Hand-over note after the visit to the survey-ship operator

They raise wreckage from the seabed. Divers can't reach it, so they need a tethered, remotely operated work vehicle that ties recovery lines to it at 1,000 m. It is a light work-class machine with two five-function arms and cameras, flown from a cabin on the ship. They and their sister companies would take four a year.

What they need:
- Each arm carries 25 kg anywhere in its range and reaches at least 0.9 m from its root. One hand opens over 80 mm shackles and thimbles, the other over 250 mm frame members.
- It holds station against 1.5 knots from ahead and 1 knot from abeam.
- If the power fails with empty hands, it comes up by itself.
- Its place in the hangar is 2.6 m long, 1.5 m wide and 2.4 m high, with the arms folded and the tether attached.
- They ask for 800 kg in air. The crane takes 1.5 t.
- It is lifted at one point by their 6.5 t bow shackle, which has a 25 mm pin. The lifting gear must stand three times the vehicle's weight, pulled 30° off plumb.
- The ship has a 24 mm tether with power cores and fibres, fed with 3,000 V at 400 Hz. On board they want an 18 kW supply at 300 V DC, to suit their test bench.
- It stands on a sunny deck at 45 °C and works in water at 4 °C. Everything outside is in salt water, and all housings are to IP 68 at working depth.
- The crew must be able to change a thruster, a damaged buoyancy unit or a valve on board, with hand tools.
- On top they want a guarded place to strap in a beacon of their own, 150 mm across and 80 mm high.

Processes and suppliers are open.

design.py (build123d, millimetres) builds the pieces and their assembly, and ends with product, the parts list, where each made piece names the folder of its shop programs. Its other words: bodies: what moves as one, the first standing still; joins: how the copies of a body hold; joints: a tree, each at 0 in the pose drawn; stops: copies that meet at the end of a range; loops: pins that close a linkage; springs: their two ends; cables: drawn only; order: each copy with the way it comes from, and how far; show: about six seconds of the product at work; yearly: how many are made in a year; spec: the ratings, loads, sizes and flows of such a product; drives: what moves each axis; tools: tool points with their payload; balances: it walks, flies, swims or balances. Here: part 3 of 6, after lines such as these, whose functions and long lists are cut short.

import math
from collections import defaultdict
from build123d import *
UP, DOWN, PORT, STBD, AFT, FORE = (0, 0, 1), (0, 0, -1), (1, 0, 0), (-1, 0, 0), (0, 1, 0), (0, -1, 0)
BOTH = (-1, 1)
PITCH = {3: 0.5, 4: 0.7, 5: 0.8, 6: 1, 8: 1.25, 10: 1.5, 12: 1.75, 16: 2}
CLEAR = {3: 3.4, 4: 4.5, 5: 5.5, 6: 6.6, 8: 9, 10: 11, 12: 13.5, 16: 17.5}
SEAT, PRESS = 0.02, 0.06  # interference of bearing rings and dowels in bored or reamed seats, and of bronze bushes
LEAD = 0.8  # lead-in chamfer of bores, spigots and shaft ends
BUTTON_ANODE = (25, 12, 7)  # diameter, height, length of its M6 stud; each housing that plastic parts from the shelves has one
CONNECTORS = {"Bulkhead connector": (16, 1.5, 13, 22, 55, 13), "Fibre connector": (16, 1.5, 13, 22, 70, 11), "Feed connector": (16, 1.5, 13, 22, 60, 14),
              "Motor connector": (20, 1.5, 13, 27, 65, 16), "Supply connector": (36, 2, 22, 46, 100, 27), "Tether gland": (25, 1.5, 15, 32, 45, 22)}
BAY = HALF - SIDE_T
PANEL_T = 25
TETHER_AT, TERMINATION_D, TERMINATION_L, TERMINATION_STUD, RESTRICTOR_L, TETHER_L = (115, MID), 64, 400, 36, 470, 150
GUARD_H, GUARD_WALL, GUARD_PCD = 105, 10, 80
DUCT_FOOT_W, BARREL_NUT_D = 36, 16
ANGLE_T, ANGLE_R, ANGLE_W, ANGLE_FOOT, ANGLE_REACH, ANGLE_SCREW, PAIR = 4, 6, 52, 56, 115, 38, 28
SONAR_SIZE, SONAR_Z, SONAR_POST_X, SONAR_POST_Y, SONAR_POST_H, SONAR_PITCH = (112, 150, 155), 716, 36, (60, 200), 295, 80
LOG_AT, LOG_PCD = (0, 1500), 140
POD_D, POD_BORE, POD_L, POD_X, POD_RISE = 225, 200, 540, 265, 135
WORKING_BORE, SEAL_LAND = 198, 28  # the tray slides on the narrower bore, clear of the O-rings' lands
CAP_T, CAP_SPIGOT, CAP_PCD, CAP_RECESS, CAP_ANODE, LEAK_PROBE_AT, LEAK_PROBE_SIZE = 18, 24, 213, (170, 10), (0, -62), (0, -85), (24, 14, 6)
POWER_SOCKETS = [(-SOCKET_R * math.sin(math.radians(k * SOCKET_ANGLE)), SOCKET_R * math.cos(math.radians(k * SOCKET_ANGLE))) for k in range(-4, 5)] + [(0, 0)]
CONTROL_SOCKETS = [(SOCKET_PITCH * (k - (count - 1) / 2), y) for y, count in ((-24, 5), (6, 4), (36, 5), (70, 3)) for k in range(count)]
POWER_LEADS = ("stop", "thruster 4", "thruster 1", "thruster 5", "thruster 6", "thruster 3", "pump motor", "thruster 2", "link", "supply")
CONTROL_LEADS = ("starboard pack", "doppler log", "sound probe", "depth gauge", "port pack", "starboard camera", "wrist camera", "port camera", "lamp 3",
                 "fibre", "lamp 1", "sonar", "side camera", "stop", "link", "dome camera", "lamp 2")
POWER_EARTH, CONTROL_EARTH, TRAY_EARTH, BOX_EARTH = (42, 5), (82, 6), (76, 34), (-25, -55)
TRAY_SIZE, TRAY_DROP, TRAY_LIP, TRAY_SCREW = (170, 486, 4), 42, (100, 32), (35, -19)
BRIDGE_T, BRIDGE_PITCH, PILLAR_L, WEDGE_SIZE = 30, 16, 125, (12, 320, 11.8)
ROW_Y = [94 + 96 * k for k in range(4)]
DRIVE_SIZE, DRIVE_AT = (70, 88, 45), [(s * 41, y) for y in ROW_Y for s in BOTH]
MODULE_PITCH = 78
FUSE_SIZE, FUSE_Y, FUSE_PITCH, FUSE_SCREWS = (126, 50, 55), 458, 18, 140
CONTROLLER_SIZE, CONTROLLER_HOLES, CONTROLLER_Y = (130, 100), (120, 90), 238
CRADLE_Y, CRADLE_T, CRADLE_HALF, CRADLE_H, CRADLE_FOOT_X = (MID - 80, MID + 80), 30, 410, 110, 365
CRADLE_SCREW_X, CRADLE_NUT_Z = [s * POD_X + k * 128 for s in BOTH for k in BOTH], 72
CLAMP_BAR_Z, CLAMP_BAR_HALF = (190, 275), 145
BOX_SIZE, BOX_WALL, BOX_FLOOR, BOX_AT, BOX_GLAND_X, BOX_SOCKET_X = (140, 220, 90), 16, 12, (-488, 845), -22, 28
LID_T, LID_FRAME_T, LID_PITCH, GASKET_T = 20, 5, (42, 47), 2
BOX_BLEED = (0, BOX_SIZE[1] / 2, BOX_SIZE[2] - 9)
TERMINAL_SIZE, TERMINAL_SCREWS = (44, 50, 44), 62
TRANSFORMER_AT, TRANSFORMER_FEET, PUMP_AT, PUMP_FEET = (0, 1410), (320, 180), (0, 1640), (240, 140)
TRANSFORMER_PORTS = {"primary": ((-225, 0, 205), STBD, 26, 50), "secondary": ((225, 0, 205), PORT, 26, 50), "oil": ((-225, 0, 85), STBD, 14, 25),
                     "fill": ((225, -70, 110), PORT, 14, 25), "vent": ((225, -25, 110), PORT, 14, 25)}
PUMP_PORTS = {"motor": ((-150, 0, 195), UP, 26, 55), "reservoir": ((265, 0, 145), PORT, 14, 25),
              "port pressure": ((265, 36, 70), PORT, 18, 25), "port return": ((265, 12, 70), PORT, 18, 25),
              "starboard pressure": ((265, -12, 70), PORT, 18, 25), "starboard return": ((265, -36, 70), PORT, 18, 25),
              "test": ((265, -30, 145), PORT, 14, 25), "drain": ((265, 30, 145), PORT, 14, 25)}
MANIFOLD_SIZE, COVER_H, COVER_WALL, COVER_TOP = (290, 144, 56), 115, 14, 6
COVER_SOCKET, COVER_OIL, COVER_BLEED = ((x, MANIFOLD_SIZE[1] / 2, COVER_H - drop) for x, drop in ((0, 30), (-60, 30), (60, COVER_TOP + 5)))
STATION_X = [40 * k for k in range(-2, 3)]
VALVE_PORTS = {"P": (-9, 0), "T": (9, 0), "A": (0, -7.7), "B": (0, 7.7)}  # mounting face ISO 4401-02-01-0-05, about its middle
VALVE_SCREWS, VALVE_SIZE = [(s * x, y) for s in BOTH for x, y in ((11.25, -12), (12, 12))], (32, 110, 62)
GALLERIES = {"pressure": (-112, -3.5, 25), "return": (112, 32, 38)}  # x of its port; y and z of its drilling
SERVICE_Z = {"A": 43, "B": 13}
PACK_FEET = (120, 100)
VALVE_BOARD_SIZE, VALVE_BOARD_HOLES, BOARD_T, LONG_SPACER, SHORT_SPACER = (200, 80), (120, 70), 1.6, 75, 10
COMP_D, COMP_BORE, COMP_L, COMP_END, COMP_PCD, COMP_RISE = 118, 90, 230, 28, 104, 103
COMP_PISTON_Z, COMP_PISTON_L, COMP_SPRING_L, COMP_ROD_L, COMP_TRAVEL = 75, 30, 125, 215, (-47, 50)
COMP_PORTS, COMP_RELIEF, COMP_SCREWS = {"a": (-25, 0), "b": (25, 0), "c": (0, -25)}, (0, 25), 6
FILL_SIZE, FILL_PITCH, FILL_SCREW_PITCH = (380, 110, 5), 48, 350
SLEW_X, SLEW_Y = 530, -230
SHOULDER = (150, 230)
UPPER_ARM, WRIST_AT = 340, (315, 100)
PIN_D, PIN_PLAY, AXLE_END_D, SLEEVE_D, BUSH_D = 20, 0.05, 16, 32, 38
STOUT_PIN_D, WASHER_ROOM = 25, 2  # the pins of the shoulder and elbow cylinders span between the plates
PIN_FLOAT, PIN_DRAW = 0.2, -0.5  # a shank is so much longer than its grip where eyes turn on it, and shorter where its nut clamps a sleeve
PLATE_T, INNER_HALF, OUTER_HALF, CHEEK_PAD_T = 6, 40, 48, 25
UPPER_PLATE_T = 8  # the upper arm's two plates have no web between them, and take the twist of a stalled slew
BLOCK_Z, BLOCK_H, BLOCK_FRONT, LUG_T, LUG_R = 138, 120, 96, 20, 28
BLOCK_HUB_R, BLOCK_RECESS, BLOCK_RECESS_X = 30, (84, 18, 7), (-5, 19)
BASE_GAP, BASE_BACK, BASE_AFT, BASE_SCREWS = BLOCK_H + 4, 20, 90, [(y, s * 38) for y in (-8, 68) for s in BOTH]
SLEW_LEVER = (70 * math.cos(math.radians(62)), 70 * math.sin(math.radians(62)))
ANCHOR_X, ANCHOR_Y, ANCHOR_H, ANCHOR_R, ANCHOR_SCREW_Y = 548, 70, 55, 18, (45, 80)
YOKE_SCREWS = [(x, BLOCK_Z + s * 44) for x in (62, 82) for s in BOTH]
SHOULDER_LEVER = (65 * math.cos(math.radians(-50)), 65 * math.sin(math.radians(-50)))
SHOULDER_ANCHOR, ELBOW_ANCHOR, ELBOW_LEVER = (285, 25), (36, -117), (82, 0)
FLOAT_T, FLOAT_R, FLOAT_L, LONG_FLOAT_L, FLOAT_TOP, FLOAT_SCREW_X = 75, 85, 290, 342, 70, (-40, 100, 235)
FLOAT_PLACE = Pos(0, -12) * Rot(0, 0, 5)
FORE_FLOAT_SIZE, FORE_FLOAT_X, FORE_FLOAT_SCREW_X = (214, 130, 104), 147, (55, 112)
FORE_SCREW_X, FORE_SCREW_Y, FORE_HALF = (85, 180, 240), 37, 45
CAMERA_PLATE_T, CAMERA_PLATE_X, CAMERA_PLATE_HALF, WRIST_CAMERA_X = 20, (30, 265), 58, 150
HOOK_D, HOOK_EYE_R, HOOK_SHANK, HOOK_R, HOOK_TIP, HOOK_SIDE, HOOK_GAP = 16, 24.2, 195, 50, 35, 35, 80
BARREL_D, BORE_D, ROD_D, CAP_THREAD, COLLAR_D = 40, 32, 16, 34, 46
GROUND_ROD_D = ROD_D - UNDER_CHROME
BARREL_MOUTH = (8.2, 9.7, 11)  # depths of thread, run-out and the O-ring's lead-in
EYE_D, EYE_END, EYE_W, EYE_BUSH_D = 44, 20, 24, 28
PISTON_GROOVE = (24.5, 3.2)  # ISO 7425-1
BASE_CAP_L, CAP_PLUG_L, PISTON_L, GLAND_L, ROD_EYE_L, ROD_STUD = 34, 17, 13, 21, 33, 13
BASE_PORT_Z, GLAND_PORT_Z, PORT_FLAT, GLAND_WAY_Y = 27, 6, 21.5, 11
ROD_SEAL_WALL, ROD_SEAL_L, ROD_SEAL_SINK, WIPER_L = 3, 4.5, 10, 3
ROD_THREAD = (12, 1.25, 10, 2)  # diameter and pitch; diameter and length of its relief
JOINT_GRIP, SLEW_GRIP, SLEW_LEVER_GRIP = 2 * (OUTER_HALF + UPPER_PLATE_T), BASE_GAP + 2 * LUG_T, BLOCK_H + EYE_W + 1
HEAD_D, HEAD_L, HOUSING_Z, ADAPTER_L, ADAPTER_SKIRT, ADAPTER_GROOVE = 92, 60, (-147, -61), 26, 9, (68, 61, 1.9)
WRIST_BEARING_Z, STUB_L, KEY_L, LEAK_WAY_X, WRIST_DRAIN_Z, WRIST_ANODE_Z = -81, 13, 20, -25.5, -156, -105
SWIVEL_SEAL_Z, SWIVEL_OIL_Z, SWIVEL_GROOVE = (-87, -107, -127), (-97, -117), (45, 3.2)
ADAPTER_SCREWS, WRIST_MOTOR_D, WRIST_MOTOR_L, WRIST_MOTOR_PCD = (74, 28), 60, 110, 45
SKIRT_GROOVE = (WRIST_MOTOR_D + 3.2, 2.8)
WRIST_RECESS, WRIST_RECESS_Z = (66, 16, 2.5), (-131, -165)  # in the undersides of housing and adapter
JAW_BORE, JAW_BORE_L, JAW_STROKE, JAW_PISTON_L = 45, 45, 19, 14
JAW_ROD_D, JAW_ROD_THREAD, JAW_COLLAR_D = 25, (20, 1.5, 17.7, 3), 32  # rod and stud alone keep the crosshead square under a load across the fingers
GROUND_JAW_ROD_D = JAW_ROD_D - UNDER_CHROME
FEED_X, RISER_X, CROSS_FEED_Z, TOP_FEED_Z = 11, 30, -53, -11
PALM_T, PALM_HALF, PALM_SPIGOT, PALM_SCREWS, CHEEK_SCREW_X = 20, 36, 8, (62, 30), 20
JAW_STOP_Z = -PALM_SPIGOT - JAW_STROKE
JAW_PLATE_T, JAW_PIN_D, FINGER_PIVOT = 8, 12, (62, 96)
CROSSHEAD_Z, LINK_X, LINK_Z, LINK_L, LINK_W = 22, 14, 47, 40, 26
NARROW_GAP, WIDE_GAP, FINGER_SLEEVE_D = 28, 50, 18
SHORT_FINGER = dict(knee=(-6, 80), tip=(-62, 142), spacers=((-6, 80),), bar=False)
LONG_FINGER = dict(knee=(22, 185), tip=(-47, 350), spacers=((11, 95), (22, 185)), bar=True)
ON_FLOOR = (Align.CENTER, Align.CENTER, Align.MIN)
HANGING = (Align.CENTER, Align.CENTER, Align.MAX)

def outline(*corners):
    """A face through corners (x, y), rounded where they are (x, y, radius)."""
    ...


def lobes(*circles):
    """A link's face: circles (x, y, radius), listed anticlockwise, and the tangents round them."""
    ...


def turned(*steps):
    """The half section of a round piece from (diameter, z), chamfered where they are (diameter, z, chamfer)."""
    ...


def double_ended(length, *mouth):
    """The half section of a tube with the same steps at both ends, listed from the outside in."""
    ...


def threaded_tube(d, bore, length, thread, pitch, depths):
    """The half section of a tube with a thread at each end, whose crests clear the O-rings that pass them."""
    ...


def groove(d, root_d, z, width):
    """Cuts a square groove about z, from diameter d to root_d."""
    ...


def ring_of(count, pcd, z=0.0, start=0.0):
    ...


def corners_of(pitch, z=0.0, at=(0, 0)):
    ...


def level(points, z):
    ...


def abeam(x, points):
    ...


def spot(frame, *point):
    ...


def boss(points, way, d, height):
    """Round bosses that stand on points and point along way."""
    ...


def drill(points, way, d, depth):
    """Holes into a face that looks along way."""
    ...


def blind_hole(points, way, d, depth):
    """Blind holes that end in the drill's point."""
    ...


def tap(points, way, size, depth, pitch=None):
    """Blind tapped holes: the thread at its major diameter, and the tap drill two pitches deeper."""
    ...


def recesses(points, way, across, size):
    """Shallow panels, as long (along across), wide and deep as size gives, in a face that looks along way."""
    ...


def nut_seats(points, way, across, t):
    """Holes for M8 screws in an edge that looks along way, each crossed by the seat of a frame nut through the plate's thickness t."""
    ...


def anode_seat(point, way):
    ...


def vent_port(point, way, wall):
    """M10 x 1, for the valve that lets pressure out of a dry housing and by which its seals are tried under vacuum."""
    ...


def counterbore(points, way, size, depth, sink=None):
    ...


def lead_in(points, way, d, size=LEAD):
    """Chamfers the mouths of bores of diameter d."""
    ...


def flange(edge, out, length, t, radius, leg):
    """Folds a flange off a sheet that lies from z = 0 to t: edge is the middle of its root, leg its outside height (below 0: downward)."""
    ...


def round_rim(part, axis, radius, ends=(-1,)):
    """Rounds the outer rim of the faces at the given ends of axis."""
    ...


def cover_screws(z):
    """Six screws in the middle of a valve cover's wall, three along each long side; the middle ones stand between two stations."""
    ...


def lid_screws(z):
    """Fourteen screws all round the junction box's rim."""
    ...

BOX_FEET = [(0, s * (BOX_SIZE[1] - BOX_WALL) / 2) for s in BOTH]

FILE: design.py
def make_sonar():
    width, depth, height = SONAR_SIZE
    with BuildPart() as sonar:
        Box(*SONAR_SIZE)
        fillet(sonar.edges().filter_by(Axis.Y), 10)
        with BuildSketch(Plane.XZ.offset(depth / 2)):
            RectangleRounded(width - 14, height - 14, 5)
            RectangleRounded(width - 34, height - 34, 3, mode=Mode.SUBTRACT)
        extrude(amount=-6, mode=Mode.SUBTRACT)
        boss([(0, depth / 2, 0)], AFT, 20, 35)
        drill([(width / 2, s * SONAR_PITCH / 2, 0) for s in BOTH], PORT, 8, 18)
    return sonar.part


def make_doppler_log():
    with BuildPart() as log:
        revolve(turned((0, -35), (110, -35, 10), (110, 0), (164, 0), (164, 8), (116, 8), (116, 90, 5), (0, 90)))
        boss([(0, -55, 60)], FORE, 20, 35)
        drill(ring_of(3, LOG_PCD, 8), UP, CLEAR[8], 8)
    return log.part


def make_transponder():
    with BuildPart() as transponder:
        Cylinder(57, 80, align=ON_FLOOR)
        round_rim(transponder, Axis.Z, 8)
        drill(ring_of(3, GUARD_PCD), DOWN, 6, 13)
    return transponder.part


def make_flasher():
    with BuildPart() as flasher:
        revolve(turned((0, 0), (50, 0), (50, 172), (54, 172), (54, 186, 2), (0, 186)))
        drill([(0, 0, 0)], DOWN, 8, 18)
    return flasher.part


# ---------------------------------------------------------------- electronics

def make_pod_tube():
    with BuildPart() as tube:
        revolve(double_ended(POD_L, (POD_D, 0, 1), (POD_BORE + 2, 0), (POD_BORE, 3), (POD_BORE, SEAL_LAND), (WORKING_BORE, SEAL_LAND + 6)))
        for z, way in ((0, DOWN), (POD_L, UP)):
            tap(ring_of(4, CAP_PCD, z, 45), way, 6, 24)  # the screws still hold a cap when both its O-rings are out
    return tube.part


def pod_connector(lead):
    return {"thruster": "Motor", "pump": "Motor", "supply": "Supply", "stop": "Feed", "fibre": "Fibre"}.get(lead.split()[0], "Bulkhead") + " connector"


def cap_blank():
    """What all pod caps share. The seats of the screws' heads are left bare, so that the screws bond cap and tube."""
    revolve(turned((0, -CAP_SPIGOT), (POD_BORE - 0.1, -CAP_SPIGOT, 1), (POD_BORE - 0.1, 0), (POD_D, 0), (POD_D, CAP_T, 1), (0, CAP_T)))
    for k in (1, 2):
        groove(POD_BORE, POD_BORE - 5.8, -k * CAP_SPIGOT / 3, 4)
    drill(ring_of(4, CAP_PCD, CAP_T, 45), UP, CLEAR[6], CAP_T)
    drill(ring_of(2, CAP_PCD, CAP_T), UP, 6, CAP_T)  # M6, to jack the cap off
    anode_seat((*CAP_ANODE, CAP_T), UP)


def make_pod_cap():
    with BuildPart() as cap:
        cap_blank()
        vent_port((0, -CAP_ANODE[1], CAP_T), UP, CAP_T + CAP_SPIGOT)
        drill([(0, 0, -CAP_SPIGOT)], DOWN, *CAP_RECESS)
    return cap.part

def wired_cap(leads, sockets, earth):
    with BuildPart() as cap:
        cap_blank()
        for lead, point in zip(leads, level(sockets, CAP_T)):
            size, pitch, stud, *_ = CONNECTORS[pod_connector(lead)]
            drill([point], UP, size - pitch, CAP_T + CAP_SPIGOT)
            drill([point], UP, size, stud + 5)
        tap([(s * TRAY_SCREW[0], TRAY_SCREW[1] - TRAY_DROP, -CAP_SPIGOT) for s in BOTH], DOWN, 6, 11)
        tap(level([earth, LEAK_PROBE_AT], -CAP_SPIGOT), DOWN, 4, 10)
    return cap.part


def make_power_cap():
    return wired_cap(POWER_LEADS, POWER_SOCKETS, POWER_EARTH)


def make_control_cap():
    return wired_cap(CONTROL_LEADS, CONTROL_SOCKETS, CONTROL_EARTH)


def module_screws(places, z):
    return [(x, y + s * MODULE_PITCH / 2, z) for x, y in places for s in BOTH]


def bridge_screws(z, sides=BOTH):
    """Each bridge hangs on a screw (side -1) and on the stud of a pillar (side 1), which stands clear of the controller board."""
    return [(0, y + s * math.copysign(BRIDGE_PITCH / 2, y - CONTROLLER_Y), z) for y in ROW_Y for s in sides]


def make_heat_bridge():
    """Carries the tray, and leads the 120 W of two modules into the pod's wall, on which the wedge lock presses it."""
    with BuildPart() as bridge:
        boss([(0, -BRIDGE_T / 2, TRAY_DROP)], AFT, WORKING_BORE, BRIDGE_T)
        split(bisect_by=Plane.XY, keep=Keep.BOTTOM)
        tap([(0, s * BRIDGE_PITCH / 2, 0) for s in BOTH], UP, 4, 10)
        blind_hole([(s * CONTROLLER_HOLES[0] / 2, 0, 0) for s in BOTH], UP, 10, 3)  # room for the studs of the board's spacers
    return bridge.part


def make_wedge_lock():
    """Its wedges rise against the bore as the screw at its end is tightened, from the blank end of the pod."""
    width, length, height = WEDGE_SIZE
    holes = bridge_screws(height, (1,))
    middle = (holes[0][1] + holes[-1][1]) / 2
    with BuildPart() as lock:
        with Locations((0, middle)):
            Box(*WEDGE_SIZE, align=ON_FLOOR)
        boss([(0, middle + length / 2, height / 2)], AFT, 8.5, 5)
        counterbore(holes, UP, 4, height, sink=height - 4)
    return lock.part


def make_terminal_unit(size, pitch):
    """A row of fuses or terminals on a foot; pitch gives its two screws along x or y."""
    with BuildPart() as unit:
        Box(*size, align=ON_FLOOR)
        Box(max(size[0], pitch[0] + 12), max(size[1], pitch[1] + 12), 4, align=ON_FLOOR)
        drill(corners_of(pitch, 4)[::3], UP, CLEAR[4], 4)
    return unit.part


def make_leak_probe():
    with BuildPart() as probe:
        Box(*LEAK_PROBE_SIZE, align=HANGING)
        drill([(0, 0, 0)], UP, CLEAR[4], LEAK_PROBE_SIZE[2])
    return probe.part


def make_pod_tray():
    """Its lip lies on the cap at y = 0."""
    width, length, t = TRAY_SIZE
    with BuildPart() as tray:
        with Locations((0, t + 6)):
            Box(width, length - t - 6, t, align=(Align.CENTER, Align.MIN, Align.MIN))
        flange((0, t + 6), FORE, TRAY_LIP[0], t, 6, -TRAY_LIP[1])
        drill([(s * TRAY_SCREW[0], 0, TRAY_SCREW[1]) for s in BOTH], FORE, CLEAR[6], t)
        drill(module_screws(DRIVE_AT, t) + level([TRAY_EARTH] + [(s * FUSE_SCREWS / 2, FUSE_Y) for s in BOTH], t), UP, 4, t)  # M4
        drill(bridge_screws(t), UP, CLEAR[4], t)
        drill(corners_of(CONTROLLER_HOLES, t, (0, CONTROLLER_Y)), UP, 3, t)  # M3
    return tray.part


def make_module():
    """A potted drive, converter, multiplexer or contactor on a heat-spreading foot, with a plug on top."""
    width, length, height = DRIVE_SIZE
    with BuildPart() as module:
        Box(width, length, 4, align=ON_FLOOR)
        Box(width, length - 22, height, align=ON_FLOOR)
        with Locations((0, 0, height)):
            Box(40, 12, 10, align=ON_FLOOR)
        drill(module_screws([(0, 0)], 4), UP, CLEAR[4], 4)
    return module.part


def board(size, pitch):
    with BuildPart() as bare:
        Box(*size, BOARD_T, align=ON_FLOOR)
        drill(corners_of(pitch, BOARD_T), UP, 3.2, BOARD_T)
    return bare.part


def make_controller_board():
    return board(CONTROLLER_SIZE, CONTROLLER_HOLES)


def make_valve_board():
    return board(VALVE_BOARD_SIZE, VALVE_BOARD_HOLES)


def pod_saddle(half, low, high, pods):
    """A cross plate from z = low to high, hollowed for pods at these x."""
    with BuildSketch(Plane.XZ) as face:
        add(outline((-half, low), (half, low), (half, high, 5), (-half, high, 5)))
        with Locations(*[(x, POD_RISE) for x in pods]):
            Circle(POD_D / 2, mode=Mode.SUBTRACT)
    return face.sketch


def make_pod_cradle():
    with BuildPart() as cradle:
        extrude(pod_saddle(CRADLE_HALF, 0, CRADLE_H, (-POD_X, POD_X)), CRADLE_T / 2, both=True)
        blind_hole([(x, 0, CRADLE_H) for x in CRADLE_SCREW_X], UP, CLEAR[10], CRADLE_H - CRADLE_NUT_Z + 20)
        drill([(x, CRADLE_T / 2, CRADLE_NUT_Z) for x in CRADLE_SCREW_X], AFT, BARREL_NUT_D, CRADLE_T)
        nut_seats([(s * CRADLE_FOOT_X, 0, 0) for s in BOTH], DOWN, AFT, CRADLE_T)
    return cradle.part


def make_pod_clamp():
    low, high = CLAMP_BAR_Z
    with BuildPart() as clamp:
        extrude(pod_saddle(CLAMP_BAR_HALF, low, high, (0,)), CRADLE_T / 2, both=True)
        drill([(x - POD_X, 0, high) for x in CRADLE_SCREW_X if x > 0], UP, CLEAR[10], high - low)
    return clamp.part


def rim_face(size, wall):
    """The rim of a box with rounded corners."""
    with BuildSketch() as rim:
        RectangleRounded(*size[:2], 8)
        RectangleRounded(size[0] - 2 * wall, size[1] - 2 * wall, 16, mode=Mode.SUBTRACT)
    return rim.sketch


def make_junction_box():
    width, length, height = BOX_SIZE
    with BuildPart() as box:
        extrude(rim_face(BOX_SIZE, BOX_WALL), height)
        Box(width - BOX_WALL, length - BOX_WALL, BOX_FLOOR, align=ON_FLOOR)
        tap(lid_screws(height), UP, 6, 19)
        tap(level(BOX_FEET, 0), DOWN, 6, 17)
        for s in BOTH:
            drill([(BOX_GLAND_X, s * length / 2, height / 2)], (0, s, 0), 25, BOX_WALL)  # M25 x 1.5
        drill([(BOX_SOCKET_X, -length / 2, height / 2)], FORE, 16, BOX_WALL)  # M16 x 1.5
        drill([(BOX_SOCKET_X, length / 2, height / 2), BOX_BLEED], AFT, 8, BOX_WALL)  # M8 x 1, to the compensator and to bleed
        tap(level([BOX_EARTH] + [(BOX_GLAND_X, s * TERMINAL_SCREWS / 2) for s in BOTH], BOX_FLOOR), UP, 4, 7.2)
    return box.part


def make_junction_lid():
    with BuildPart() as lid:
        with BuildSketch():
            RectangleRounded(*BOX_SIZE[:2], 8)
        extrude(amount=LID_T)
        drill(lid_screws(LID_T), UP, CLEAR[6], LID_T)
    return lid.part


def rim_sheet(size, wall, screws, t=GASKET_T):
    with BuildPart() as sheet:
        extrude(rim_face(size, wall), t)
        drill(screws(t), UP, CLEAR[6], t)
    return sheet.part


def make_lid_frame():
    """Spreads the screws' load along the clear lid's rim, over the gasket."""
    return rim_sheet(BOX_SIZE, BOX_WALL, lid_screws, LID_FRAME_T)


def make_junction_gasket():
    return rim_sheet(BOX_SIZE, BOX_WALL, lid_screws)


def stud_length(piece="Bulkhead connector"):
    return CONNECTORS[piece][2]


def make_connector(piece):
    """A keyed bulkhead socket with its moulded plug and locking sleeve, or a gland with its nut."""
    thread, _, stud, flats, length, tail = CONNECTORS[piece]
    with BuildPart() as connector:
        with BuildSketch():
            RegularPolygon(flats / 2, 6, major_radius=False)
        extrude(amount=8)
        revolve(turned((0, -stud), (thread, -stud, 1), (thread, 8), (flats + 2, 8), (flats + 2, 0.6 * length, 2), (tail + 5, 0.6 * length), (tail, length), (0, length)))
    return connector.part


def make_tether_termination():
    """Its rigid body reaches up to the rack; above that the restrictor takes the tether through a right angle, any way, on a radius of 300."""
    tip = TERMINATION_L + RESTRICTOR_L
    with BuildPart() as socket:
        revolve(turned((0, -TERMINATION_STUD), (24, -TERMINATION_STUD, 1), (24, 0), (TERMINATION_D, 0), (TERMINATION_D, TERMINATION_L, 2), (58, TERMINATION_L), (28, tip), (0, tip)))
    return socket.part


def machine_fittings(ports, pitch, height):
    """The ports of a machine that lies along x, and its two feet, each with two M10 holes."""
    for root, *port in ports.values():
        boss([root], *port)
    with GridLocations(pitch[0], 0, 2, 1):
        Box(40, pitch[1] + 30, height, align=ON_FLOOR)
    drill(corners_of(pitch), DOWN, 10, 24)


def make_transformer():
    with BuildPart() as transformer:
        boss([(-210, 0, 145)], PORT, 250, 420)
        boss([(x, 0, 145) for x in (-225, 205)], PORT, 274, 20)
        machine_fittings(TRANSFORMER_PORTS, TRANSFORMER_FEET, 90)
    return transformer.part


def make_pump_unit():
    with BuildPart() as unit:
        boss([(-200, 0, 110)], PORT, 180, 340)  # motor
        boss([(140, 0, 110)], PORT, 200, 25)
        with Locations((215, 0, 110)):
            Box(100, 110, 110)  # gear pump and relief block
        boss([(220, 0, 165)], UP, 76, 130)  # filter
        machine_fittings(PUMP_PORTS, PUMP_FEET, 80)
    return unit.part


# ---------------------------------------------------------------- hydraulic supply

def service_ports(side=1):
    """Two rows, with room for a spanner round each hose end."""
    return [(x, -MANIFOLD_SIZE[1] / 2, z) for x in STATION_X[::side] for z in SERVICE_Z.values()]


def at_stations(points, z):
    return [(station + x, y, z) for station in STATION_X for x, y in points]


def make_manifold():
    length, width, height = MANIFOLD_SIZE
    (pressure_x, pressure_y, pressure_z), (return_x, _, return_z) = GALLERIES.values()
    with BuildPart() as manifold:
        with BuildSketch():
            RectangleRounded(length, width, 8)
        extrude(amount=height)
        for x, y, z in GALLERIES.values():
            drill([(length / 2, y, z)], PORT, 11, length)
            for end in BOTH:
                drill([(end * length / 2, y, z)], (end, 0, 0), 12, 12)  # M12 x 1 plugs
            tap([(x, width / 2, z)], AFT, 16, 15, pitch=1.5)
        blind_hole([(pressure_x, width / 2, pressure_z)], AFT, 7, width / 2 - pressure_y)
        drill([(return_x, width / 2, return_z)], AFT, 7, width)
        drill([(return_x, -width / 2, return_z)], FORE, 8, 10)  # M8 x 1, for the wrist's drain
        crossings = at_stations([(VALVE_PORTS["T"][0], width / 2)], return_z)
        blind_hole(crossings, AFT, 7, width / 2 + 3)
        drill(crossings, AFT, 8, 10)  # M8 x 1 plugs
        tap(service_ports(), FORE, 8, 10, pitch=1)
        for port, z in SERVICE_Z.items():
            blind_hole(at_stations([(0, -width / 2)], z), FORE, 5.5, width / 2 + VALVE_PORTS[port][1] + 2.5)
        for port, z in (SERVICE_Z | {"P": pressure_z, "T": return_z}).items():
            drill(at_stations([VALVE_PORTS[port]], height), UP, 4, height - z)
        tap(at_stations(VALVE_SCREWS, height), UP, 5, 9.5)
        tap(corners_of(VALVE_BOARD_HOLES, height), UP, 3, 8)
        tap(cover_screws(height), UP, 6, 15.5)
        tap(corners_of(PACK_FEET), DOWN, 8, 17)
    return manifold.part


def make_valve_cover():
    length, width, _ = MANIFOLD_SIZE
    with BuildPart() as cover:
        extrude(rim_face(MANIFOLD_SIZE, COVER_WALL), COVER_H)
        with Locations((0, 0, COVER_H)):
            Box(length - COVER_WALL, width - COVER_WALL, COVER_TOP, align=HANGING)
        drill(cover_screws(0), DOWN, CLEAR[6], COVER_H)
        drill([COVER_SOCKET], AFT, 16, COVER_WALL)  # M16 x 1.5
        drill([COVER_OIL, COVER_BLEED], AFT, 8, COVER_WALL)  # M8 x 1, to the compensator and to bleed
    return cover.part


def make_valve_gasket():
    return rim_sheet(MANIFOLD_SIZE, COVER_WALL, cover_screws)


def make_valve_stack():
    """A proportional valve with two solenoids, on a sandwich plate with reliefs and pilot-operated checks."""
    width, length, height = VALVE_SIZE
    with BuildPart() as valve:
        Box(width, 44, height, align=ON_FLOOR)
        boss([(0, -length / 2, height - 16)], AFT, 28, length)
        boss([(0, 10 - length / 2, 15)], AFT, 20, length - 20)
        drill(level(VALVE_SCREWS, height), UP, CLEAR[5], height)
        drill(level(VALVE_PORTS.values(), 0), DOWN, 4, 4)
    return valve.part


def make_compensator_body():
    with BuildPart() as body:
        revolve(turned((0, 0), (COMP_D, 0, 2), (COMP_D, COMP_L), (COMP_BORE, COMP_L, 1), (COMP_BORE, COMP_END), (0, COMP_END)))
        tap(ring_of(COMP_SCREWS, COMP_PCD, COMP_L), UP, 6, 17)
        tap([(0, -COMP_D / 2, COMP_END / 2)], FORE, 8, 19)
        ports = level([*COMP_PORTS.values(), COMP_RELIEF], 0)
        drill(ports, DOWN, 7, COMP_END)
        drill(ports, DOWN, 8, 18)  # M8 x 1
    return body.part


def make_compensator_cap():
    with BuildPart() as cap:
        revolve(turned((14.5, 0), (COMP_D, 0), (COMP_D, COMP_END, 1), (14.5, COMP_END)))
        counterbore(ring_of(COMP_SCREWS, COMP_PCD, COMP_END), UP, 6, COMP_END)
        drill(ring_of(4, 56, COMP_END), UP, 10, COMP_END)  # the sea's way to the piston
        tap([(0, -COMP_D / 2, COMP_END / 2)], FORE, 8, 19)
    return cap.part


def make_compensator_piston():
    with BuildPart() as piston:
        revolve(turned((0, 0), (COMP_BORE - 0.3, 0, 1), (COMP_BORE - 0.3, COMP_PISTON_L, 1), (0, COMP_PISTON_L)))
        groove(COMP_BORE, COMP_BORE - 5, COMP_PISTON_L / 2, 3.5)
        tap([(0, 0, COMP_PISTON_L)], UP, 10, 18)
    return piston.part


def make_compensator_saddle():
    with BuildPart() as saddle:
        with BuildSketch(Plane.XZ):
            add(outline((-62, 0), (62, 0), (62, 58, 8), (-62, 58, 8)))
            with Locations((0, COMP_RISE)):
                Circle(COMP_D / 2, mode=Mode.SUBTRACT)
        extrude(amount=PANEL_T / 2, both=True)
        drill([(0, 0, 0)], DOWN, CLEAR[8], COMP_RISE)
    return saddle.part


def make_level_rod():
    with BuildPart() as rod:
        revolve(turned((0, -15), (10, -15, 1), (10, -3), (7.8, -3), (7.8, 0), (20, 0), (20, COMP_SPRING_L - COMP_TRAVEL[1]),
                       (14, COMP_SPRING_L - COMP_TRAVEL[1]), (14, COMP_ROD_L, 2), (0, COMP_ROD_L)))
    return rod.part


def make_filling_panel():
    t = FILL_SIZE[2]
    with BuildPart() as panel:
        with BuildSketch():
            RectangleRounded(*FILL_SIZE[:2], 10)
            with GridLocations(FILL_PITCH, 0, 6, 1):
                Circle(8, mode=Mode.SUBTRACT)  # M16 x 1.5
            with GridLocations(FILL_SCREW_PITCH, 0, 2, 1):
                Circle(CLEAR[8] / 2, mode=Mode.SUBTRACT)
        extrude(amount=t)
    return panel.part


def make_fitting(thread, stud, flats, nose_d, nose_l):
    """A straight hose end, quick coupling or plug: a stud below z = 0, a hexagon and a nose."""
    with BuildPart() as fitting:
        with BuildSketch():
            RegularPolygon(flats / 2, 6, major_radius=False)
        extrude(amount=6)
        boss([(0, 0, 0)], DOWN, thread, stud)
        boss([(0, 0, 6)], UP, nose_d, nose_l)
    return fitting.part


def make_hose_end(thread, stud, flats, ferrule):
    """An adapter, and on it the swivel nut and ferrule of a hose, which goes on without twisting."""
    with BuildPart() as end:
        add(make_fitting(thread, stud, flats, ferrule, 18))
        with BuildSketch(Plane.XY.offset(7)):
            RegularPolygon(flats / 2, 6, major_radius=False, rotation=30)
        extrude(amount=8)
    return end.part


def make_banjo():
    """A swivelling elbow whose hose leaves along +x."""
    with BuildPart() as banjo:
        revolve(turned((0, -6), (8, -6, 0.5), (8, 0), (12, 0), (12, 15, 1), (0, 15)))
        boss([(0, 0, 9)], PORT, 9, 16)
    return banjo.part


# ---------------------------------------------------------------- arms

def make_arm_base():
    """About the slew axis; its back lies on the skid."""
    wall, half = SLEW_X - BAY, BASE_GAP / 2 + LUG_T
    with BuildPart() as base:
        with BuildSketch():
            add(lobes((0, 0, LUG_R), (wall + 10, BASE_AFT - 10, 10), (wall + 3, 3 - LUG_R, 3)))
        extrude(amount=half, both=True)
        with Locations((wall + BASE_BACK, 0)):
            Box(2 * BASE_AFT, 2 * BASE_AFT, BASE_GAP, align=(Align.MIN, Align.CENTER, Align.CENTER), mode=Mode.SUBTRACT)
        drill([(0, 0, half)], UP, PIN_D, 2 * half)
        for s in BOTH:
            lead_in([(0, 0, s * half)], (0, 0, s), PIN_D)
        drill(abeam(wall, BASE_SCREWS), STBD, 12, BASE_BACK)  # M12
    return base.part


def make_slew_anchor():
    wall, end = ANCHOR_X - BAY, ANCHOR_SCREW_Y[1] + 18
    with BuildPart() as anchor:
        extrude(lobes((0, 0, ANCHOR_R), (-10, end - 5, 5), (wall + 3, end - 3, 3), (wall + 3, 3 - ANCHOR_R, 3)), ANCHOR_H / 2, both=True)
        Box(100, 48, EYE_W + 1, mode=Mode.SUBTRACT)
        drill([(0, 0, ANCHOR_H / 2)], UP, PIN_D, ANCHOR_H)
        for s in BOTH:
            lead_in([(0, 0, s * ANCHOR_H / 2)], (0, 0, s), PIN_D)
        tap([(wall, y, 0) for y in ANCHOR_SCREW_Y], STBD, 12, 21)
    return anchor.part


def make_slew_block():
    with BuildPart() as block:
        with BuildSketch() as plan:
            add(lobes((0, 0, BLOCK_HUB_R), (*SLEW_LEVER, 17)))
            add(outline((0, -BLOCK_HUB_R), (38, -BLOCK_HUB_R, 12), (50, -INNER_HALF), (BLOCK_FRONT, -INNER_HALF, 3), (BLOCK_FRONT, INNER_HALF, 3), (20, INNER_HALF), (0, 0)))
            fillet(plan.vertices().sort_by_distance((43, INNER_HALF, 0))[0], 6.5)
        extrude(amount=BLOCK_H / 2, both=True)
        drill([(0, 0, BLOCK_H / 2)], UP, 25, BLOCK_H)
        drill([(*SLEW_LEVER, BLOCK_H / 2)], UP, PIN_D, BLOCK_H)
        anode_seat((BLOCK_FRONT, 0, 0), PORT)
        recesses([(x, -BLOCK_HUB_R, 0) for x in BLOCK_RECESS_X], FORE, UP, BLOCK_RECESS)
        for s in BOTH:
            lead_in([(0, 0, s * BLOCK_H / 2)], (0, 0, s), 25)
            lead_in([(*SLEW_LEVER, s * BLOCK_H / 2)], (0, 0, s), PIN_D)
            tap([(x, s * INNER_HALF, z - BLOCK_Z) for x, z in YOKE_SCREWS], (0, s, 0), 8, 22)
    return block.part


def make_yoke_plate():
    """About the shoulder axis."""
    x, low, high = 52 - SHOULDER[0], BLOCK_Z - BLOCK_H / 2 - SHOULDER[1], BLOCK_Z + BLOCK_H / 2 - SHOULDER[1]
    with BuildPart() as plate:
        with BuildSketch() as face:
            add(lobes((x + 5, low + 5, 5), (BLOCK_FRONT - SHOULDER[0] - 5, low + 5, 5), (0, 0, 30), (x + 5, high - 8, 5)))
            add(lobes((-40, -60, 22), (*SHOULDER_LEVER, 22), (0, 0, 30)))
        extrude(amount=PLATE_T)
        drill([(0, 0, PLATE_T)], UP, BUSH_D, PLATE_T)
        drill([(*SHOULDER_LEVER, PLATE_T)], UP, AXLE_END_D, PLATE_T)
        drill([(x - SHOULDER[0], z - SHOULDER[1], PLATE_T) for x, z in YOKE_SCREWS], UP, CLEAR[8], PLATE_T)
    return plate.part


def float_screws(z):
    return [spot(FLOAT_PLACE, x, 0, z) for x in FLOAT_SCREW_X]


def make_upper_arm_plate():
    with BuildPart() as plate:
        with BuildSketch():
            add(lobes((0, 0, 57), (UPPER_ARM, 0, 34), (*SHOULDER_ANCHOR, 28)))
            add(lobes((20, -20, 30), (*ELBOW_ANCHOR, 24), (90, -20, 25)))
            with Locations((167, 0)):
                SlotOverall(95, 44, mode=Mode.SUBTRACT)
        extrude(amount=UPPER_PLATE_T)
        drill(level([(0, 0), (UPPER_ARM, 0)], UPPER_PLATE_T), UP, PIN_D, UPPER_PLATE_T)
        drill(level([SHOULDER_ANCHOR, ELBOW_ANCHOR], UPPER_PLATE_T), UP, STOUT_PIN_D, UPPER_PLATE_T)
        drill(float_screws(UPPER_PLATE_T), UP, 6, UPPER_PLATE_T)  # M6
    return plate.part


def make_upper_arm_pad():
    with BuildPart() as pad:
        extrude(lobes((0, -8, 70), (UPPER_ARM, 0, 40), (*SHOULDER_ANCHOR, 34)), CHEEK_PAD_T)
        drill(level([(0, 0), (UPPER_ARM, 0), SHOULDER_ANCHOR], CHEEK_PAD_T), UP, 46, CHEEK_PAD_T)
        drill(float_screws(CHEEK_PAD_T), UP, CLEAR[6], CHEEK_PAD_T)
    return pad.part


def make_arm_float(length=FLOAT_L):
    with BuildPart() as body:
        extrude(lobes((0, 0, FLOAT_R), (length - 20, 20 - FLOAT_TOP, 20), (length - 20, FLOAT_TOP - 20, 20)), FLOAT_T)
        round_rim(body, Axis.Z, 12)
        counterbore([(x, 0, FLOAT_T) for x in FLOAT_SCREW_X], UP, 6, FLOAT_T, sink=16)
    return body.part


def forearm_screws(z):
    return [(x, WRIST_AT[1] + s * FORE_SCREW_Y, z) for x in FORE_SCREW_X for s in BOTH]


def make_forearm_plate():
    """About the elbow axis."""
    end, low, high = WRIST_AT[0] + HOUSING_Z[1], WRIST_AT[1] - FORE_HALF - 5, WRIST_AT[1] + FORE_HALF + 2
    with BuildPart() as plate:
        with BuildSketch():
            add(lobes((0, 0, 30), (*ELBOW_LEVER, 22), (100, low + 20, 20), (20, high - 40, 40)))
            add(outline((20, low), (end, low, 5), (end, high, 5), (20, high)))
            with Locations((10, 85)):
                RectangleRounded(32, 70, 10, mode=Mode.SUBTRACT)  # shows the motor's hose ends
        extrude(amount=PLATE_T)
        drill([(0, 0, PLATE_T)], UP, BUSH_D, PLATE_T)
        drill([(*ELBOW_LEVER, PLATE_T)], UP, AXLE_END_D, PLATE_T)
        drill(forearm_screws(PLATE_T), UP, CLEAR[6], PLATE_T)
        drill([(x, WRIST_AT[1], PLATE_T) for x in FORE_FLOAT_SCREW_X], UP, 6, PLATE_T)  # M6
    return plate.part


def make_forearm_float():
    t = FORE_FLOAT_SIZE[2]
    with BuildPart() as body:
        with BuildSketch():
            with Locations((FORE_FLOAT_X, 0)):
                RectangleRounded(*FORE_FLOAT_SIZE[:2], 10)
        extrude(amount=t)
        round_rim(body, Axis.Z, 6)
        counterbore([(x, 0, t) for x in FORE_FLOAT_SCREW_X], UP, 6, t, sink=21)
        drill([(x, y - WRIST_AT[1], 0) for x, y, _ in forearm_screws(0)], DOWN, 15, 8)  # room for screw heads
    return body.part


def make_camera_plate():
    (near, far), half, t = CAMERA_PLATE_X, CAMERA_PLATE_HALF, CAMERA_PLATE_T
    with BuildPart() as plate:
        extrude(outline((near, -half, 20), (far, -half, 20), (far, half, 20), (near, half, 20)), t)
        drill([(x, 0, t) for x in FORE_FLOAT_SCREW_X], UP, CLEAR[6], t)
        drill([(x, y - WRIST_AT[1], t) for x, y, _ in forearm_screws(0)], UP, 15, t)
        counterbore([(WRIST_CAMERA_X + s * PAIR / 2, 0, 0) for s in BOTH], DOWN, 6, t)
    return plate.part


def make_pin(length, d=PIN_D, thread=16, stock=0, washer=0):
    """A headed pin whose shank runs down from z = 0 to a thread for its locknut; stock is left on it for grinding."""
    pitch, shank = PITCH[thread], d - PIN_PLAY + 2 * stock
    root, end = thread - 1.5 * pitch, -length - 1.25 * thread - 2 - washer
    with BuildPart() as pin:
        revolve(turned((0, 5), (1.5 * d, 5, 1), (1.5 * d, 0), (shank, 0), (shank, -length, 0.3 + stock), (root, -length), (root, -length - 1.5 * pitch),
                       (thread, -length - 1.5 * pitch), (thread, end, 1), (0, end)))
        with GridLocations(1.2 * d + 10, 0, 2, 1):
            Box(10, 2 * d, 5, align=ON_FLOOR, mode=Mode.SUBTRACT)  # spanner flats
    return pin.part


def make_cylinder_pin(stock=0):
    return make_pin(JOINT_GRIP + PIN_FLOAT, STOUT_PIN_D, stock=stock, washer=WASHER_ROOM)


def make_lever_axle(stock=0):
    """Captive between two inner plates, flush with their outer faces."""
    end, shank = (d - PIN_PLAY + 2 * stock for d in (AXLE_END_D, STOUT_PIN_D))
    half = [(0, INNER_HALF + PLATE_T), (end, INNER_HALF + PLATE_T, 0.5 + stock), (end, INNER_HALF), (shank, INNER_HALF, 0.5 + stock)]
    with BuildPart() as axle:
        revolve(turned(*half, *[(d, -z, *lead) for d, z, *lead in reversed(half)]))
    return axle.part


def make_sleeve(length, d=SLEEVE_D, bore=PIN_D):
    with BuildPart() as sleeve:
        revolve(turned((bore, 0, 0.5), (d, 0, 0.5), (d, length, 0.5), (bore, length, 0.5)))
    return sleeve.part


def make_spacer(half):
    """Keeps a cylinder's eye midway between two plates."""
    return make_sleeve(half - (EYE_W + 1) / 2, bore=STOUT_PIN_D)


def flanged_bush(bore, d, length, flange_d, tight=0.09):
    """Its flange stands on z = 0, captive between the two links; pressing it in closes the bore by as much as it is tight."""
    with BuildPart() as bush:
        revolve(turned((bore, -length), (d + tight, -length, 0.5), (d + tight, 0), (flange_d, 0), (flange_d, 1.9), (bore, 1.9, 0.5)))
    return bush.part


def make_joint_bush():
    """Of bronze, at the shoulder: its seated length bears 25 MPa at relief, and 48 with the slew stalled too."""
    return flanged_bush(SLEEVE_D + 0.1, BUSH_D, 12, 48, PRESS)


def make_elbow_bush():
    """Of marine bearing laminate, which does not corrode the aluminium plate; it bears 25 MPa at relief."""
    return flanged_bush(SLEEVE_D + 0.2, BUSH_D, 12, 48)


def make_slew_bush():
    return flanged_bush(PIN_D + 0.15, 25, 35, 44)


def make_eye_bush(pin=STOUT_PIN_D):
    return make_sleeve(EYE_W, EYE_BUSH_D + PRESS, pin + PRESS)


def make_sling_hook():
    """Its eye lies about the y axis; the hook hangs below and opens toward +y."""
    with BuildPart() as hook:
        with BuildLine() as path:
            start = (HOOK_EYE_R * math.cos(math.radians(-HOOK_GAP)), 0, HOOK_EYE_R * math.sin(math.radians(-HOOK_GAP)))
            eye = ThreePointArc(start, (-HOOK_EYE_R, 0, 0), (HOOK_EYE_R, 0, 0))
            shank = Line(eye @ 1, (HOOK_EYE_R, 0, -HOOK_SHANK))
            bow = TangentArc(shank @ 1, (HOOK_EYE_R, 2 * HOOK_R, -HOOK_SHANK), tangent=DOWN)
            Line(bow @ 1, bow @ 1 + Vector(0, 0, HOOK_TIP))
        with BuildSketch(Plane(eye @ 0, z_dir=eye % 0)):
            Circle(HOOK_D / 2)
        sweep(path=path.wire())
    return hook.part


# ---------------------------------------------------------------- cylinders

def barrel_length(stroke):
    return stroke + PISTON_L + 2 * CAP_PLUG_L


def rod_length(stroke):
    return stroke + CAP_PLUG_L + GLAND_L


def make_barrel(stroke, stock=0):
    """Stock is left in the bore for honing."""
    with BuildPart() as barrel:
        revolve(threaded_tube(BARREL_D, BORE_D - 2 * stock, barrel_length(stroke), CAP_THREAD, 1, BARREL_MOUTH))
    return barrel.part


def barrel_plug(z, way):
    """Steps from a shoulder at z to the end of a plug in the barrel: relief, M34 x 1 thread and O-ring land."""
    return [(CAP_THREAD - 1.6, z), (CAP_THREAD - 1.6, z + way * 1.5), (CAP_THREAD, z + way * 1.5), (CAP_THREAD, z + way * 8), (CAP_THREAD - 1.6, z + way * 8),
            (CAP_THREAD - 1.6, z + way * 9.5), (BORE_D - 0.06, z + way * 9.5), (BORE_D - 0.06, z + way * CAP_PLUG_L, 0.5)]


def cylinder_eye():
    """Mills the round end at the origin to an eye about y, and bores it for its bush."""
    with Locations(*[(0, s * (EYE_W + COLLAR_D) / 2, 0) for s in BOTH]):
        Box(COLLAR_D, COLLAR_D, 2 * EYE_END, mode=Mode.SUBTRACT)
    drill([(0, EYE_W / 2, 0)], AFT, EYE_BUSH_D, EYE_W)


def oil_port(z, depth):
    """An M8 x 1 port in a flat on the collar."""
    with Locations((0, PORT_FLAT, z)):
        Box(COLLAR_D, 5, 2 * GLAND_L, align=(Align.CENTER, Align.MIN, Align.CENTER), mode=Mode.SUBTRACT)
    drill([(0, PORT_FLAT, z)], AFT, 8, 8)
    drill([(0, PORT_FLAT, z)], AFT, 7, depth)


def make_base_cap():
    end = BASE_CAP_L + CAP_PLUG_L
    with BuildPart() as cap:
        revolve(turned((0, -EYE_END), (EYE_D, -EYE_END, 9), (EYE_D, EYE_END), (COLLAR_D, EYE_END), (COLLAR_D, BASE_CAP_L), *barrel_plug(BASE_CAP_L, 1), (0, end)))
        groove(BORE_D, BORE_D - 3.2, end - 3, 2.8)
        cylinder_eye()
        oil_port(BASE_PORT_Z, PORT_FLAT + 3)
        drill([(0, 0, end)], UP, 5, end - BASE_PORT_Z)
    return cap.part


def rod_seats(face, rod=ROD_D):
    """The groove of a rod's U-cup, and the recess of its wiper in the face at z."""
    groove(rod - 1, rod + 2 * ROD_SEAL_WALL, face - ROD_SEAL_SINK + ROD_SEAL_L / 2, ROD_SEAL_L)
    drill([(0, 0, face)], UP, rod + 2 * ROD_SEAL_WALL, WIPER_L)


def make_rod_seal(rod):
    return make_ring(rod + 2 * ROD_SEAL_WALL + 0.4, rod - 0.6, ROD_SEAL_L - 0.5)


def make_rod_wiper(rod):
    return make_ring(rod + 2 * ROD_SEAL_WALL + 0.2, rod - 0.6, WIPER_L)

def make_gland():
    """Guides the rod over its whole length behind the seal; the oil passes beside the bore."""
    with BuildPart() as gland:
        revolve(turned((ROD_D, GLAND_L), (COLLAR_D, GLAND_L, 1), (COLLAR_D, 0), *barrel_plug(0, -1), (ROD_D, -CAP_PLUG_L, 0.5)))
        groove(BORE_D, BORE_D - 3.2, 3 - CAP_PLUG_L, 2.8)
        rod_seats(GLAND_L)
        oil_port(GLAND_PORT_Z, PORT_FLAT - GLAND_WAY_Y + 0.5)
        drill([(0, GLAND_WAY_Y, -CAP_PLUG_L)], DOWN, 3, CAP_PLUG_L + GLAND_PORT_Z)
    return gland.part


def make_piston():
    with BuildPart() as piston:
        revolve(turned((12, 0), (BORE_D - 0.08, 0, 0.5), (BORE_D - 0.08, PISTON_L, 0.5), (12, PISTON_L)))  # M12 x 1.25
        groove(BORE_D, PISTON_GROOVE[0], PISTON_L / 2, PISTON_GROOVE[1])
    return piston.part


def rod_stud(z, way, stock=0, rod=GROUND_ROD_D, size=ROD_THREAD):
    """Steps from a rod's shoulder at z to the end of its threaded stud."""
    (d, _, neck, relief), end = size, z + way * (ROD_STUD - 1)
    return [(rod + 2 * stock, z, 0.5 + stock), (neck, z), (neck, z + way * relief), (d, z + way * relief), (d, end, LEAD), (0, end)]


def make_rod(stroke):
    with BuildPart() as rod:
        revolve(turned(*reversed(rod_stud(0, -1)), *rod_stud(rod_length(stroke), 1)))
    return rod.part


def make_rod_eye():
    with BuildPart() as eye:
        revolve(turned((0, EYE_END), (EYE_D, EYE_END, 9), (EYE_D, -10), (EYE_W - 2, -EYE_END), (EYE_W - 2, -ROD_EYE_L, 1), (0, -ROD_EYE_L)))
        cylinder_eye()
        tap([(0, 0, -ROD_EYE_L)], DOWN, 12, ROD_STUD, pitch=1.25)
    return eye.part


# ---------------------------------------------------------------- wrist and jaw

def wrist_block(low, high):
    """A block between the forearm plates, with the tapped holes that fall on it."""
    with BuildSketch(Plane.XY.offset(low)) as face:
        RectangleRounded(2 * FORE_HALF, 2 * INNER_HALF, 2)
    extrude(face.sketch, high - low)
    for z in (x - WRIST_AT[0] for x in FORE_SCREW_X):
        for s in BOTH if low < z < high else ():
            tap([(k * FORE_SCREW_Y, s * INNER_HALF, z) for k in BOTH], (0, s, 0), 6, 12)


def make_wrist_housing(grooves=True):
    """Both bearings run in oil at the return line's pressure, which a drilling leads past the swivel."""
    (low, high), seat = HOUSING_Z, WRIST_BEARING_Z
    with BuildPart() as housing:
        wrist_block(low, high)
        revolve(turned((0, low), (55 - SEAT, low), (55 - SEAT, low + 10), (51, low + 10), (51, low + 12), (40, low + 12), (40, seat - 1), (56, seat - 1), (56, seat), (62 - SEAT, seat),
                       (62 - SEAT, high), (0, high)), mode=Mode.SUBTRACT)  # seats: bearings 6907 and 6908, seal 45 x 62 x 7
        lead_in([(0, 0, high)], UP, 62 - SEAT)
        lead_in([(0, 0, low)], DOWN, 55 - SEAT)
        drill([(LEAK_WAY_X, 0, seat)], UP, 3, seat - low - 10)
        tap(corners_of(ADAPTER_SCREWS, low), DOWN, 6, 17)
        tap([(FORE_HALF, 0, z) for z in SWIVEL_OIL_Z], PORT, 8, 8, pitch=1)
        drill([(FORE_HALF, 0, z) for z in SWIVEL_OIL_Z], PORT, 4, FORE_HALF - 15)
        anode_seat((-FORE_HALF, 0, WRIST_ANODE_Z), STBD)
        recesses([(-FORE_HALF, 0, WRIST_RECESS_Z[0])], STBD, AFT, WRIST_RECESS)
        for z in SWIVEL_SEAL_Z if grooves else ():
            groove(39, SWIVEL_GROOVE[0], z, SWIVEL_GROOVE[1])
    return housing.part


def make_motor_adapter(grooves=True):
    """Its skirt seals on the motor's body."""
    high, low = HOUSING_Z[0], HOUSING_Z[0] - ADAPTER_L - ADAPTER_SKIRT
    with BuildPart() as adapter:
        wrist_block(low, high)
        drill([(0, 0, high)], UP, 57, ADAPTER_L - 8)
        drill([(0, 0, high)], UP, 31.5, ADAPTER_L)
        drill([(0, 0, low)], DOWN, WRIST_MOTOR_D + 0.2, ADAPTER_SKIRT)
        lead_in([(0, 0, low)], DOWN, WRIST_MOTOR_D + 0.2)
        drill(ring_of(3, WRIST_MOTOR_PCD, high) + corners_of(ADAPTER_SCREWS, high), UP, CLEAR[6], high - low)
        drill([(FORE_HALF, 0, WRIST_DRAIN_Z)], PORT, 7, FORE_HALF - 25)
        drill([(FORE_HALF, 0, WRIST_DRAIN_Z)], PORT, 8, 8)  # M8 x 1
        recesses([(-FORE_HALF, 0, WRIST_RECESS_Z[1])], STBD, AFT, WRIST_RECESS)
        if grooves:
            groove(*ADAPTER_GROOVE[:2], high - ADAPTER_GROOVE[2] / 2, ADAPTER_GROOVE[2])
            groove(WRIST_MOTOR_D, SKIRT_GROOVE[0], low + ADAPTER_SKIRT / 2, SKIRT_GROOVE[1])
    return adapter.part


def make_motor_collar():
    z = FORE_SCREW_X[0] - WRIST_AT[0]
    with BuildPart() as collar:
        wrist_block(z - 10, z + 10)
        drill([(0, 0, z + 10)], UP, WRIST_MOTOR_D + 0.4, 20)
    return collar.part


def make_wrist_motor():
    """Its face is z = 0."""
    # Its G3/8 ports have reducers to M8 x 1
    with BuildPart() as motor:
        revolve(turned((0, -WRIST_MOTOR_L), (WRIST_MOTOR_D, -WRIST_MOTOR_L, 2), (WRIST_MOTOR_D, 0, 1), (31.4, 0), (31.4, 5), (16.1, 5), (16.1, -30), (36.1, -30), (36.1, -50), (0, -50)))
        drill(ring_of(3, WRIST_MOTOR_PCD), UP, 6, 11)
        drill([(0, s * 13, -WRIST_MOTOR_L) for s in BOTH], DOWN, 8, 10)
    return motor.part


def make_wrist_motor_shaft():
    with BuildPart() as shaft:
        revolve(turned((0, -50), (36, -50), (36, -30), (16, -30), (16, 33, 1), (0, 33)))
        with Locations((7.5, 0, 32)):
            Box(5, 5, KEY_L, align=HANGING)  # DIN 6885 key
    return shaft.part


def oil_waist(z):
    """Steps of an oil channel round the spindle, whose 20 degree flanks and sunken drilling pass the seals without harm."""
    return [(39.9, z + 5.5), (37.8, z + 2.5), (37.8, z - 2.5), (39.9, z - 5.5)]


def make_spindle():
    """The wrist's shaft, oil swivel and jaw cylinder in one."""
    low, seat = HOUSING_Z[0], WRIST_BEARING_Z
    with BuildPart() as spindle:
        revolve(turned((JAW_BORE, 0, LEAD), (HEAD_D, 0, 1), (HEAD_D, -HEAD_L, 1), (44.9, -HEAD_L), (44.9, seat + 12, 0.5), (40 + SEAT, seat + 12), (40 + SEAT, seat), (39.9, seat - 1),
                       *[step for z in SWIVEL_OIL_Z for step in oil_waist(z)], (39.9, low + 14.5), (37, low + 10.5),
                       (35 + SEAT, low + 10.5), (35 + SEAT, low + 0.5, 0.5), (32.6, low + 0.5), (32.6, low - 2), (35, low - 2), (35, low - STUB_L, 1), (16, low - STUB_L, 0.5), (16, low + 9), (0, low + 9),
                       (0, -JAW_BORE_L), (JAW_BORE, -JAW_BORE_L)))
        with BuildSketch(Plane.XY.offset(low - STUB_L)):
            SlotCenterPoint((5, 0), (10, 0), 5)
        extrude(amount=KEY_L, mode=Mode.SUBTRACT)  # keyway
        shut, opens = SWIVEL_OIL_Z
        blind_hole([(-FEED_X, 0, -JAW_BORE_L)], UP, 5.5, -JAW_BORE_L - opens + 3)
        drill([(-20, 0, opens)], STBD, 4, 20 - FEED_X)
        blind_hole([(FEED_X, 0, -JAW_BORE_L)], UP, 5, -JAW_BORE_L - shut + 3)
        drill([(20, 0, shut)], PORT, 4, 20 - FEED_X)
        blind_hole([(RISER_X, 0, 0)], UP, 5, 2.5 - CROSS_FEED_Z)
        drill([(HEAD_D / 2, 0, CROSS_FEED_Z)], PORT, 4.2, HEAD_D / 2 - FEED_X)
        drill([(HEAD_D / 2, 0, TOP_FEED_Z)], PORT, 4.2, HEAD_D / 2 - FEED_X)
        drill([(FEED_X, 0, -JAW_BORE_L), (RISER_X, 0, 0)], UP, 6, 7)  # M6 plugs, set in sealant
        drill([(HEAD_D / 2, 0, z) for z in (CROSS_FEED_Z, TOP_FEED_Z)], PORT, 5, 8)  # M5 plugs, set in sealant
        tap(corners_of(PALM_SCREWS), UP, 6, 14)
    return spindle.part


def make_jaw_piston(stock=0):
    """Stock is left on the rod for grinding."""
    top = JAW_PISTON_L - JAW_BORE_L
    with BuildPart() as piston:
        revolve(turned((0, -JAW_BORE_L), (JAW_BORE - 0.08, -JAW_BORE_L, 1), (JAW_BORE - 0.08, top, 0.5), (JAW_COLLAR_D, top), (JAW_COLLAR_D, JAW_STOP_Z),
                       (GROUND_JAW_ROD_D + 2 * stock, JAW_STOP_Z), *rod_stud(CROSSHEAD_Z, 1, stock, GROUND_JAW_ROD_D, JAW_ROD_THREAD)))
        groove(JAW_BORE, JAW_BORE - 3.2, top - JAW_PISTON_L / 2, 2.8)
    return piston.part


def make_palm():
    with BuildPart() as palm:
        revolve(turned((JAW_ROD_D, -PALM_SPIGOT, 0.5), (JAW_BORE - 0.08, -PALM_SPIGOT, 0.5), (JAW_BORE - 0.08, 0), (HEAD_D, 0), (HEAD_D, PALM_T, 1), (JAW_ROD_D, PALM_T)))
        groove(JAW_BORE, JAW_BORE - 3.2, -PALM_SPIGOT / 2, 2.8)
        rod_seats(PALM_T, JAW_ROD_D)
        Box(2 * HEAD_D, 2 * PALM_HALF, 4 * PALM_T, mode=Mode.INTERSECT)
        counterbore(corners_of(PALM_SCREWS, PALM_T), UP, 6, PALM_T)
        for s in BOTH:
            tap([(k * CHEEK_SCREW_X, s * PALM_HALF, PALM_T / 2) for k in BOTH], (0, s, 0), 8, 14)
    return palm.part


def make_cheek():
    x, z = FINGER_PIVOT
    with BuildPart() as cheek:
        extrude(lobes((-28, 5, 5), (28, 5, 5), (x, z, 18), (0, z + 28, 18), (-x, z, 18)), JAW_PLATE_T)
        drill([(s * x, z, JAW_PLATE_T) for s in BOTH], UP, JAW_PIN_D, JAW_PLATE_T)
        drill([(s * CHEEK_SCREW_X, PALM_T / 2, JAW_PLATE_T) for s in BOTH], UP, CLEAR[8], JAW_PLATE_T)
    return cheek.part


def make_crosshead():
    pin = LINK_Z - CROSSHEAD_Z
    with BuildPart() as head:
        extrude(Plane.XZ * outline((-26, 0), (26, 0), (26, pin + 12, 12), (-26, pin + 12, 12)), 22, both=True)
        with Locations((0, 0, 12)):
            Box(60, LINK_W + 0.4, pin + 12, align=ON_FLOOR, mode=Mode.SUBTRACT)
        drill([(s * LINK_X, 22, pin) for s in BOTH], AFT, JAW_PIN_D - SEAT, 44)
        drill([(0, 0, 0)], DOWN, JAW_ROD_THREAD[0], 12)  # M20 x 1.5
    return head.part


def make_jaw_link():
    with BuildPart() as link:
        with BuildSketch():
            SlotCenterToCenter(LINK_L, 23)
        extrude(amount=LINK_W / 2, both=True)
        drill([(s * LINK_L / 2, 0, LINK_W / 2) for s in BOTH], UP, JAW_PIN_D + 0.1, LINK_W)
    return link.part


def finger_plate(knee, tip, spacers, bar):
    """About its pivot: the lever points inward, the finger along y."""
    lever = (LINK_X - FINGER_PIVOT[0], LINK_Z + LINK_L - FINGER_PIVOT[1])
    run = Vector(tip) - Vector(knee)
    inward = Vector(-run.Y, run.X).normalized()
    with BuildPart() as finger:
        with BuildSketch():
            add(lobes((*lever, 12), (0, 0, 19), (-4, 26, 10)))
            add(lobes((0, 0, 19), (*knee, 16)))
            add(lobes((*knee, 16), (*tip, 10)))
            with Locations(*[Vector(knee) + run * k + inward * (17.5 - 6 * k) for k in (0.35, 0.5, 0.65, 0.8)]):
                Circle(4.5, mode=Mode.SUBTRACT)  # teeth
        extrude(amount=JAW_PLATE_T)
        drill([(0, 0, JAW_PLATE_T)], UP, FINGER_SLEEVE_D, JAW_PLATE_T)
        drill([(*lever, JAW_PLATE_T)], UP, JAW_PIN_D - SEAT, JAW_PLATE_T)
        drill(level([*spacers, tip] if bar else spacers, JAW_PLATE_T), UP, CLEAR[6], JAW_PLATE_T)
    return finger.part


def make_short_finger():
    return finger_plate(**SHORT_FINGER)


def make_long_finger():
    return finger_plate(**LONG_FINGER)


def make_finger_spacer(length, d=16):
    with BuildPart() as spacer:
        revolve(turned((5, 0), (d, 0, 0.5), (d, length, 0.5), (5, length)))
        drill([(0, 0, 0)], DOWN, 6, 11)  # M6
        drill([(0, 0, length)], UP, 6, 11)
    return spacer.part


# ---------------------------------------------------------------- standard parts

def make_ring(d, bore, length):
    with BuildPart() as ring:
        revolve(turned((bore, 0), (d, 0), (d, length), (bore, length)))
    return ring.part


def make_circlip(d, bore, t, eye_circle):
    """A slit ring with two eyes for the pliers."""
    with BuildPart() as clip:
        with BuildSketch():
            Circle(d / 2)
            Circle(bore / 2, mode=Mode.SUBTRACT)
            with Locations(*[(eye_circle / 2, s * 3) for s in BOTH]):
                Circle(2.3)
                Circle(1, mode=Mode.SUBTRACT)
            Rectangle(d, 1.6, align=(Align.MIN, Align.CENTER), mode=Mode.SUBTRACT)
        extrude(amount=t)
    return clip.part


def make_button_anode():
    d, height, stud = BUTTON_ANODE
    with BuildPart() as anode:
        revolve(turned((0, -stud), (6, -stud, 0.5), (6, 0), (d, 0), (d, height, 3), (0, height)))
    return anode.part
